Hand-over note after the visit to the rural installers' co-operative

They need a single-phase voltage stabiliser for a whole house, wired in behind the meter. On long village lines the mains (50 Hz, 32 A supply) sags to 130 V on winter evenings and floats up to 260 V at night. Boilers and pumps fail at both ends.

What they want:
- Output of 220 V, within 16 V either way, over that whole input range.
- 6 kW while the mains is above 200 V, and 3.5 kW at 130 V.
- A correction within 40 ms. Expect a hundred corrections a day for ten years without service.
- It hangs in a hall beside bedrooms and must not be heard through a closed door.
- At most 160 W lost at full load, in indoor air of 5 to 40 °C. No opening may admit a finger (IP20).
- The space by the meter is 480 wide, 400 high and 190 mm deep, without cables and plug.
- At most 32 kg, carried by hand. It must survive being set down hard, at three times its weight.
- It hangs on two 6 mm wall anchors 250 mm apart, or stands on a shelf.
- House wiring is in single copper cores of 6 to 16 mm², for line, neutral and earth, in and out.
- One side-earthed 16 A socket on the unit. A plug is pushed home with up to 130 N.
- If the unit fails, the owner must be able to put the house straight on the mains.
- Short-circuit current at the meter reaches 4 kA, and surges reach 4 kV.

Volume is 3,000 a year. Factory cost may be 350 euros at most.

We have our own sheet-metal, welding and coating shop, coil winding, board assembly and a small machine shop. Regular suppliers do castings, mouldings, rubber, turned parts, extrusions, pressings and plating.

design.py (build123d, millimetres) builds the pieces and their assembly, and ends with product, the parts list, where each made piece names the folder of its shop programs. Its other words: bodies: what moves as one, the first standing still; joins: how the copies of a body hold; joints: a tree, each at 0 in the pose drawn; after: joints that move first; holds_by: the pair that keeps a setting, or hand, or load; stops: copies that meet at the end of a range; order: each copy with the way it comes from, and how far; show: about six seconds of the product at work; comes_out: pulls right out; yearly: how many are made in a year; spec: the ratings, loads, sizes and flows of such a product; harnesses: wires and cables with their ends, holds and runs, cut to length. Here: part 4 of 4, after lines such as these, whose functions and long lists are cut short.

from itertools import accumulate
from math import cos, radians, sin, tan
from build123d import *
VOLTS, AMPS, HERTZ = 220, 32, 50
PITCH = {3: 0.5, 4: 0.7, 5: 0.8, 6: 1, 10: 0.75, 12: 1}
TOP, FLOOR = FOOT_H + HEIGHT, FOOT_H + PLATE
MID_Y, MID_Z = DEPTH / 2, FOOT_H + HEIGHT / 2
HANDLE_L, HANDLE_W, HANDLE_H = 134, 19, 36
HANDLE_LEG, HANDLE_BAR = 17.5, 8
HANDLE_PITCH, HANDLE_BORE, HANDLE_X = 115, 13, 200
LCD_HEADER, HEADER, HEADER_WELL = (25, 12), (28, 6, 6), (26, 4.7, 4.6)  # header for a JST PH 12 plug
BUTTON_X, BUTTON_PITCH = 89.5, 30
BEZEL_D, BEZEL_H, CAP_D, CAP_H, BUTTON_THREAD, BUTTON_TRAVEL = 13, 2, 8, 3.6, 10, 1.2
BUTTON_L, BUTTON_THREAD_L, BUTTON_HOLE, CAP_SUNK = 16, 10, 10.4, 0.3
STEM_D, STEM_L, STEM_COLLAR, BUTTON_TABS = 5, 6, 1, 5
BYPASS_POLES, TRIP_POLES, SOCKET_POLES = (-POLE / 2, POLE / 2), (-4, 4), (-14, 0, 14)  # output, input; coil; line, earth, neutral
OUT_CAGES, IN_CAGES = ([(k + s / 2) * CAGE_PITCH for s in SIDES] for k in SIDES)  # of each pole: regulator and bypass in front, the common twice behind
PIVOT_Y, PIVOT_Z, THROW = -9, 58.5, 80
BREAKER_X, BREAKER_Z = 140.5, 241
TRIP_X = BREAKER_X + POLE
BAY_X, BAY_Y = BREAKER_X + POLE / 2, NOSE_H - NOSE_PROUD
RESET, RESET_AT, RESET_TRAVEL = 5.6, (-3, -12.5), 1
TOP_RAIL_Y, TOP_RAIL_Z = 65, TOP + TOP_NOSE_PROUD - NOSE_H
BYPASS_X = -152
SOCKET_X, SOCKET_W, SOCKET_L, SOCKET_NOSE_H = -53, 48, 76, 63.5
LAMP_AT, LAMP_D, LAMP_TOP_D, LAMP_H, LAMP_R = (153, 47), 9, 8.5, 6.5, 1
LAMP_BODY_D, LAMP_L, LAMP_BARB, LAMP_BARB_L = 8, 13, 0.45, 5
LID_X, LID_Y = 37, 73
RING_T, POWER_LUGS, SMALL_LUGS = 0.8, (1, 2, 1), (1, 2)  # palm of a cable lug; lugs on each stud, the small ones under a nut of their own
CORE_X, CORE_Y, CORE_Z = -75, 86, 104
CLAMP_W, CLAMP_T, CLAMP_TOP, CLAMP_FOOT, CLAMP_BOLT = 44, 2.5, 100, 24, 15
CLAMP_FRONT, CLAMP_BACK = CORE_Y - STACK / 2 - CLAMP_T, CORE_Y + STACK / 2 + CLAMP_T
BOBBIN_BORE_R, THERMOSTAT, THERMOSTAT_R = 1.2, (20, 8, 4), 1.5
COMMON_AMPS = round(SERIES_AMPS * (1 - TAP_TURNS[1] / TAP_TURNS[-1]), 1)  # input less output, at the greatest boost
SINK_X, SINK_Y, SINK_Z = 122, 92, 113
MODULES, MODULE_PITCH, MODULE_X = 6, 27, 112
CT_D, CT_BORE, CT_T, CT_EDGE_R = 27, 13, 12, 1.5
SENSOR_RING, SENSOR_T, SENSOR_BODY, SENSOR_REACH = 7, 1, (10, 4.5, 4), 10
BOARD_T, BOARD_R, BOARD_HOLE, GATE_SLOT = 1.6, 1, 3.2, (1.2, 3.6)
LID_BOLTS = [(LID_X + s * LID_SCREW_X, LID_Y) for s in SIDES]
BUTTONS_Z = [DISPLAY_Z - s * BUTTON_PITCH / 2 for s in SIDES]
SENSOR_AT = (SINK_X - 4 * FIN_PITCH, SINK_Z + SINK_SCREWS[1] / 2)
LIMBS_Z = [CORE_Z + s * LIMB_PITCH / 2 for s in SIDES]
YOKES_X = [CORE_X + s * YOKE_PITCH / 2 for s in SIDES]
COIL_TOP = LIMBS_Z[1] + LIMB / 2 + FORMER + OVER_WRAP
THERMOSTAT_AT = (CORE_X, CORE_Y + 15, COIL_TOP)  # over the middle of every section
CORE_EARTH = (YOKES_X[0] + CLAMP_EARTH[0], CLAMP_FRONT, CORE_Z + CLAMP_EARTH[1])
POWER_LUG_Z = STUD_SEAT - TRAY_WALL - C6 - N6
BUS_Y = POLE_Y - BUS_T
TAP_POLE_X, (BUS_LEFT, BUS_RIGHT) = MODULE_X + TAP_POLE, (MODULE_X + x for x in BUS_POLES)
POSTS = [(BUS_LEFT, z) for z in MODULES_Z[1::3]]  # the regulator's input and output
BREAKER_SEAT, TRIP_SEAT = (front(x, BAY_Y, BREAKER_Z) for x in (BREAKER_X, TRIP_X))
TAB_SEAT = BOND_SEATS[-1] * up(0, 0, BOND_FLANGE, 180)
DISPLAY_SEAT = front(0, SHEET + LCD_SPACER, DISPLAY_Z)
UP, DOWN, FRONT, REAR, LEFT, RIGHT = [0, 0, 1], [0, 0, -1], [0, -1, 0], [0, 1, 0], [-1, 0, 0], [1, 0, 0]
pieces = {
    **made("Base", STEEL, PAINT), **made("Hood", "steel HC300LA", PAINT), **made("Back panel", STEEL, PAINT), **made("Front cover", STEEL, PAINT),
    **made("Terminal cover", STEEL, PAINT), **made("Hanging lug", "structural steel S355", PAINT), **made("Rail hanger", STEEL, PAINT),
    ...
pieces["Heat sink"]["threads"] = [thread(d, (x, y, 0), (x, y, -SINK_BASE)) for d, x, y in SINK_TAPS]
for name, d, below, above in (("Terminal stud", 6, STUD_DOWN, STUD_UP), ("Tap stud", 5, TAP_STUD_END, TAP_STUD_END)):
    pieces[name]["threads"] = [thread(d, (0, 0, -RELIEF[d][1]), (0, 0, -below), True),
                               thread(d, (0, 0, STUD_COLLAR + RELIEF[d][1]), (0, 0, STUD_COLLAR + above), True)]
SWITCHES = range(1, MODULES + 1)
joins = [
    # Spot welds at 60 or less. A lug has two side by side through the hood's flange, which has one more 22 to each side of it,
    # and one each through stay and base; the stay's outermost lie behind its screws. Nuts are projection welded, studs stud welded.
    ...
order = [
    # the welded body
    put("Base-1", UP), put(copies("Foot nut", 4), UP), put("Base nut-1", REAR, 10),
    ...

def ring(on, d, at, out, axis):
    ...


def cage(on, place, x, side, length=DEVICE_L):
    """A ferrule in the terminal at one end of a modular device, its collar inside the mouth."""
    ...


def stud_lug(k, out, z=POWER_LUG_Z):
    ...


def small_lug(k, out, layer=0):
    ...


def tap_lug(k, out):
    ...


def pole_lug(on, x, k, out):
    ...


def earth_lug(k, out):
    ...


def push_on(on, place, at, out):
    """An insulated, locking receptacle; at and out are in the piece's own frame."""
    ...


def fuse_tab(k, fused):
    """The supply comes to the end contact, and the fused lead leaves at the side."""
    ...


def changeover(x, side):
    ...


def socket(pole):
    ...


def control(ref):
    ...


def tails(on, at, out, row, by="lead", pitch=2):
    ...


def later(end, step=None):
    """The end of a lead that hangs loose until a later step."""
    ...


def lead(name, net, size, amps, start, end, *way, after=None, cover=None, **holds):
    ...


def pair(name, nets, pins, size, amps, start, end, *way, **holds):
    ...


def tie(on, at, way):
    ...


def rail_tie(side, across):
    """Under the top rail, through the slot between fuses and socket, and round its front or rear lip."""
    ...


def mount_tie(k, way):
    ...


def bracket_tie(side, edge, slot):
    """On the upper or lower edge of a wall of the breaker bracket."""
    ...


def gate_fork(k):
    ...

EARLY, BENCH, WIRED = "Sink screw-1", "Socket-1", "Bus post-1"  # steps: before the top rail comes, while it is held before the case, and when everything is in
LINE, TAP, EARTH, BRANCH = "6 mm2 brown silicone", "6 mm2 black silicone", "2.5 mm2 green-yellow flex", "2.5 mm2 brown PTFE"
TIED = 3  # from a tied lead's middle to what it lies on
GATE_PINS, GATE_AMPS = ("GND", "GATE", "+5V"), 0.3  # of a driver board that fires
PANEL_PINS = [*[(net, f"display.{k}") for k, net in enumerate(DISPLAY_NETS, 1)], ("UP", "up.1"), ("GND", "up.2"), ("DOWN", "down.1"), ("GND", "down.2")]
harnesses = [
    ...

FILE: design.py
    lead("Neutral", "N", "4 mm2 blue silicone", 2 * COMMON_AMPS, later(stud_lug(2, (-1, -1, 0))), later(tap_lug(0, UP)),
         205, [0, 18, 286], [-45, 18, 272], [-32, 36, 228], [-32, 68, 212], "rail", 170, [-120, 50, 205], [-120, 16, 160], after=BENCH, rail=rail_tie(1, 2 * TIED)),
    lead("Surge neutral", "N", "2.5 mm2 blue PTFE", 0.01, {"board": "Surge board-1", "ref": "J1"}, stud_lug(2, (1, -1, 0), POWER_LUG_Z - RING_T),
         190, [98, 26, 160], [118, 20, 200], [120, 18, 275], "roof", 57, after="Surge screw-1", roof=later(mount_tie(1, LEFT), "Surge screw-1")),
    {"name": "Changeover loom", "after": BENCH,
     "ends": {"breaker": later(cage("Breaker-1", BREAKER_SEAT, 0, -1)), "common": changeover(IN_CAGES[0], 1),
              "input": later(pole_lug("Bus post-1", BUS_LEFT, 2, (-1, 0, 1))), "feed": changeover(IN_CAGES[0], -1),
              "output": later(pole_lug("Bus post-2", BUS_LEFT, 5, LEFT)), "regulated": changeover(OUT_CAGES[0], -1)},
     "holds": {"fork": {"at": [35, 52, 214], "along": [-4, 0, 1]}, "rail": rail_tie(-1, 4 * TIED)},
     "runs": [["breaker", 150, [130, 34, 176], [85, 34, 184], "fork"], ["input", 108, [84, 18, 182], "fork"], ["output", 180, [68, 36, 95], [66, 34, 175], "fork"],
              {"via": ["fork", 125, [-15, 56, 220], "rail"], "cover": "ties"},
              ["rail", 140, [-125, 100, 226], [-148, 124, 244], "common"], ["rail", 125, [-140, 28, 232], [-148, 10, 247], "feed"],
              ["rail", 148, [-120, 56, 225], [-162, 30, 228], [-165, 10, 246], "regulated"]],
     "wires": [["L", "breaker.1", "common.1", LINE, 32], ["L_BUS", "input.1", "feed.1", LINE, 32], ["L_REG", "output.1", "regulated.1", "6 mm2 red silicone", 32]]},
    lead("Bypass link", "L_BYPASS", LINE, 32, changeover(IN_CAGES[1], -1), changeover(OUT_CAGES[1], -1), 142, [-134, 10, 274], [-148, 10, 287], [-162, 10, 274], after=BENCH),
    lead("Line out", "L_OUT", LINE, 32, changeover(OUT_CAGES[1], 1), later(stud_lug(1, (-1, 3, 0))), 240, [-145, 122, 272], [-90, 112, 290], [-25, 108, 284], after=BENCH),
    lead("Socket feed", "L_OUT", BRANCH, 16, later(changeover(OUT_CAGES[0], 1), BENCH), fuse_tab(0, False),
         205, [-190, 125, 250], [-150, 138, 238], [-105, 140, 245], [-115, 138, 275], after=EARLY),
    lead("Socket line", "L_SOCKET", BRANCH, 16, fuse_tab(0, True), later(socket(0), BENCH), 240, [-135, 138, 296], [-55, 142, 288], [-35, 142, 255], [-60, 136, 240], after=EARLY),
    lead("Socket neutral", "N", "2.5 mm2 blue PTFE", 16, socket(2), small_lug(2, (-1, 2, 0)), 190, [-36, 118, 238], [-16, 108, 234], [-12, 90, 278], [14, 70, 288], after=BENCH),
    lead("Socket earth", "PE", EARTH, 0, later(socket(1), BENCH), earth_lug(1, RIGHT), 205, [-42, 122, 262], [-8, 134, 252], [-12, 138, 226], [-60, 140, 222], after=EARLY),
    lead("Cover earth", "PE", EARTH, 0, earth_lug(2, UP), push_on("Earth tab-1", TAB_SEAT, (0, -12, 5.4), (0, -1, 1)),
         122, [-140, 125, 232], [-140, 85, 212], "clamp", 260, [-197, 40, 190], [-199, 45, 85], [-186, 22, 75], after=EARLY,
         clamp=tie("Core clamp-1", (YOKES_X[0], CLAMP_FRONT + CLAMP_T / 2, CORE_Z + CLAMP_TOP + TIED), LEFT)),
    lead("Core earth", "PE", EARTH, 0, earth_lug(3, UP), ring("Core clamp-1", 4, CORE_EARTH, (-1, 0, 1), FRONT), 127, [-192, 125, 235], [-196, 75, 205], after=EARLY),
    lead("Control feed", "L", BRANCH, 0.1, changeover(IN_CAGES[1], 1), fuse_tab(1, False), 40, after=BENCH),
    lead("Output sensing", "L_OUT", "2.5 mm2 red PTFE", 0.01, fuse_tab(2, False), small_lug(1, (-1, 3, 0)), 185, [-85, 132, 270], [-60, 120, 282], [-25, 108, 275], after=BENCH),
    {"name": "Control supply", "after": BENCH,
     "ends": {"board": later(control("J1")), "line": fuse_tab(1, True), "neutral": small_lug(2, REAR, 1), "out": fuse_tab(2, True)},
     "runs": [["board", 240, [-8, 105, 250], [-30, 130, 280], [-75, 132, 292], [-118, 128, 288], "line"], ["board", 100, [10, 90, 272], "neutral"],
              ["board", 220, [-8, 108, 232], [-45, 132, 222], [-90, 128, 235], [-104, 118, 268], "out"]],
     "wires": [["L_FUSED", "board.1", "line.1", "0.75 mm2 brown silicone", 0.1], ["N", "board.2", "neutral.1", "2.5 mm2 blue PTFE", 0.1],
               ["OUT_FUSED", "board.3", "out.1", "0.75 mm2 red silicone", 0.01]]},
    pair("Lamp", ("LAMP_A", "LAMP"), (1, 3), "AWG26 orange", 0.01, control("J2"), tails("Lamp-1", (*LAMP_AT, TOP - LAMP_L), DOWN, RIGHT, pitch=3),
         60, "bracket", 85, cover="sleeve", bracket=bracket_tie(-1, 1, 0)),
    pair("Shunt trip", ("N", "TRIP"), (1, 2), "0.5 mm2 violet", 0.5, control("J3"),
         {**cage("Shunt trip-1", TRIP_SEAT, 0, 1), "row": RIGHT, "pitch": TRIP_POLES[1] - TRIP_POLES[0]},
         145, [45, 98, 250], [85, 120, 276], "bracket", 118, [160, 75, 290], cover="sleeve", bracket=bracket_tie(-1, 1, 1)),
    {"name": "Current sensors", "after": WIRED,
     "ends": {"board": control("J5"), **{name: tails(f"Current transformer-{k}", (x + CT_D / 2, BUS_Y - CT_T, z), [1, -1, 0], UP)
                                         for k, (name, (x, z)) in enumerate(zip(("in", "out"), POSTS), 1)}},
     "holds": {"bracket": bracket_tie(-1, -1, 0), "fork": {"at": [146, 42, 174], "along": DOWN}},
     "runs": [{"via": via, "cover": "sleeve"} for via in (["board", 60, "bracket", 86, [120, 55, 200], "fork"], ["fork", 36, "in"], ["fork", 118, [146, 40, 92], "out"])],
     "wires": [[net, f"board.{k}", end, "AWG26 grey PTFE", 0.04] for k, (net, end) in enumerate((("CT_IN", "in.1"), ("MID", "in.2"), ("CT_OUT", "out.1"), ("MID", "out.2")), 1)]},
    pair("Coil thermostat", ("HOT", "GND"), (1, 3), "AWG24 white silicone", 0.01, control("J6"),
         tails("Thermostat-1", (THERMOSTAT_AT[0] + THERMOSTAT[0] / 2, THERMOSTAT_AT[1], COIL_TOP + THERMOSTAT[2] / 2), RIGHT, REAR), 150, [20, 102, 208], cover="sleeve"),
    pair("Sink sensor", ("NTC", "GND"), (1, 2), "AWG26 white PTFE", 0.01, control("J9"),
         tails("Thermistor-1", (SENSOR_AT[0] - SENSOR_REACH - SENSOR_BODY[0] / 2, SINK_Y - SENSOR_BODY[2] / 2, SENSOR_AT[1]), LEFT, UP), 72, [58, 92, 212], cover="sleeve"),

    {"name": "Gate drive", "after": WIRED,
     "ends": {"board": control("J7"), **{f"gate{k}": {"board": f"Driver board-{k}", "ref": "J1", "keyed": "numbered, on branches in a row"} for k in SWITCHES}},
     "holds": {"left": bracket_tie(-1, -1, 1), "right": bracket_tie(1, -1, 0), **{f"fork{k}": gate_fork(k) for k in SWITCHES[:-1]}},
     "runs": [{"via": via, "cover": "sleeve"} for via in (["board", 40, "left", 103, "right", 60, "fork1"], *[[f"fork{k}", MODULE_PITCH, f"fork{k + 1}"] for k in SWITCHES[:-2]],
                                                          *[[f"fork{k}", 28, f"gate{k}"] for k in SWITCHES[:-1]], ["fork5", 60, "gate6"])],
     "wires": [[f"GATE{k}>GATE" if net == "GATE" else net, f"board.{3 * k - 3 + pin}", f"gate{k}.{pin}", "AWG26 grey", GATE_AMPS]
               for k in SWITCHES for pin, net in enumerate(GATE_PINS, 1)]},
    {"name": "Front panel", "after": WIRED,  # its slack lets the cover be held 150 mm off while the one plug is pulled
     "ends": {"board": control("J4"),
              "display": {"on": "Display-1", "by": "JST PH 12", "at": list((DISPLAY_SEAT * Pos(*LCD_HEADER, -BOARD_T - HEADER[2])).position), "out": REAR, "row": RIGHT},
              **{name: tails(f"Button body-{k}", (BUTTON_X, BUTTON_L, BUTTONS_Z[k - 1]), REAR, RIGHT, "spade 2.8", BUTTON_TABS) for k, name in ((1, "up"), (2, "down"))}},
     "holds": {"cover": {**mount_tie(2, UP), "after": "Tie mount-2"}, "fork": {"at": [66, 24, 236], "along": REAR}},
     "runs": [{"via": ["board", 330, [85, 70, 240], [45, 28, 218], [-35, 26, 205], [-35, 9, 182], [52, 9, 165], "cover", 46, "fork"], "cover": "sleeve"},
              ["fork", 50, "display"], ["fork", 35, "up"], ["fork", 40, "down"]],
     "wires": [[net, f"board.{k}", end, "AWG26 yellow", 0.1] for k, (net, end) in enumerate(PANEL_PINS, 1)]},
]

LIFT, UNSCREW = 45, 75 * 360
product = {
    "name": "Single-phase thyristor voltage stabiliser, 7 kW",
    "yearly": 3000,
    "pieces": pieces,
    "bodies": {"case": ["Base-1"], "breaker lever": ["Breaker lever-1"], "changeover lever": ["Changeover lever-1"], "trip reset": ["Trip reset-1"],
               "up button": ["Button cap-1"], "down button": ["Button cap-2"], "terminal cover": ["Terminal cover-1"],
               "left screw": ["Terminal cover screw-1"], "right screw": ["Terminal cover screw-2"]},
    "joins": joins,
    "joints": [
        {"name": "breaker", "type": "hinge", "on": "case", "moves": "breaker lever", "at": [BREAKER_X, BAY_Y - PIVOT_Z, BREAKER_Z + PIVOT_Y],
         "axis": LEFT, "range": [0, THROW], "holds_by": ["Breaker-1", "Breaker lever-1"]},
        {"name": "bypass", "type": "hinge", "on": "case", "moves": "changeover lever", "at": [BYPASS_X, TOP_RAIL_Y + PIVOT_Y, TOP_RAIL_Z + PIVOT_Z],
         "axis": LEFT, "range": [0, THROW], "holds_by": ["Changeover-1", "Changeover lever-1"]},
        {"name": "reset", "type": "slide", "on": "case", "moves": "trip reset", "at": [TRIP_X + RESET_AT[0], 0, BREAKER_Z + RESET_AT[1]],
         "axis": REAR, "range": [0, RESET_TRAVEL], "holds_by": ["Shunt trip-1", "Trip reset-1"]},
        *[{"name": name, "type": "slide", "on": "case", "moves": f"{name} button", "at": [BUTTON_X, 0, BUTTONS_Z[k - 1]],
           "axis": REAR, "range": [0, BUTTON_TRAVEL], "holds_by": [f"Button body-{k}", f"Button cap-{k}"]} for k, name in ((1, "up"), (2, "down"))],
        *[{"name": name, "type": "screw", "on": "case", "moves": name, "at": [x, y, TOP], "axis": UP, "pitch": PITCH[4], "range": [0, UNSCREW], "comes_out": True}
          for name, (x, y) in zip(("left screw", "right screw"), LID_BOLTS)],
        {"name": "terminal cover", "type": "slide", "on": "case", "moves": "terminal cover", "at": [LID_X, LID_Y, TOP], "axis": UP, "range": [0, LIFT],
         "comes_out": True, "holds_by": "hand", "after": {"left screw": UNSCREW, "right screw": UNSCREW}},
    ],
    "stops": [{"joint": joint, "at": at, "between": pair} for joint, end, pair in (
        ("breaker", THROW, ["Breaker lever-1", "Breaker-1"]), ("bypass", THROW, ["Changeover lever-1", "Changeover-1"]),
        ("reset", RESET_TRAVEL, ["Trip reset-1", "Shunt trip-1"]),
        ("up", BUTTON_TRAVEL, ["Button cap-1", "Button body-1"]), ("down", BUTTON_TRAVEL, ["Button cap-2", "Button body-2"])) for at in (0, end)],
    "order": order,
    "harnesses": harnesses,
    "show": [
        {"move": {"left screw": UNSCREW, "right screw": UNSCREW}, "seconds": 0.6}, {"move": {"terminal cover": LIFT}, "seconds": 1},
        {"move": {"terminal cover": 0}, "seconds": 0.8}, {"move": {"left screw": 0, "right screw": 0}, "seconds": 0.5},
        {"move": {"bypass": THROW}, "seconds": 0.6}, {"move": {"breaker": THROW}, "seconds": 0.6}, {"light": True, "seconds": 0.6},
        {"move": {"up": BUTTON_TRAVEL}, "seconds": 0.25}, {"move": {"up": 0}, "seconds": 0.25},
        {"move": {"down": BUTTON_TRAVEL}, "seconds": 0.25}, {"move": {"down": 0}, "seconds": 0.25},
        {"move": {"breaker": 0}, "seconds": 0.4}, {"move": {"reset": RESET_TRAVEL}, "seconds": 0.2}, {"move": {"reset": 0}, "seconds": 0.2},
        {"move": {"bypass": 0}, "seconds": 0.4},
    ],
    "spec": {"size": [420, 160, 350], "grams": 28000,
             "volts": VOLTS, "amps": AMPS, "hz": HERTZ, "ka": 4.5, "watts_lost": 140, "cooling": "AN", "ip": 20,  # the kA are the breaker's; a dead short may cost a module
             "loads": [{"on": "Core-1", "newtons": 780, "way": DOWN, "at": [CORE_X, CORE_Y, LIMBS_Z[0]]},
                       {"on": "Handle-1", "newtons": 460, "way": UP, "at": [-HANDLE_X, MID_Y, TOP + HANDLE_H - HANDLE_BAR]},
                       {"on": "Socket-1", "newtons": 150, "way": DOWN, "at": [SOCKET_X, TOP_RAIL_Y, TOP]}],  # a hand that drives a plug home
             "mates": [["Breaker rail-1", "DIN rail"], ["Top rail-1", "DIN rail"], ["Breaker-1", "DIN foot"], ["Changeover-1", "DIN foot"],
                       ["Shunt trip-1", "DIN foot"], ["Socket-1", "DIN foot"],
                       ["Thyristor module-1", "module 20"], ["Heat sink-1", "sink 20"], ["Terminal stud-1", "stud M6"]]},
}
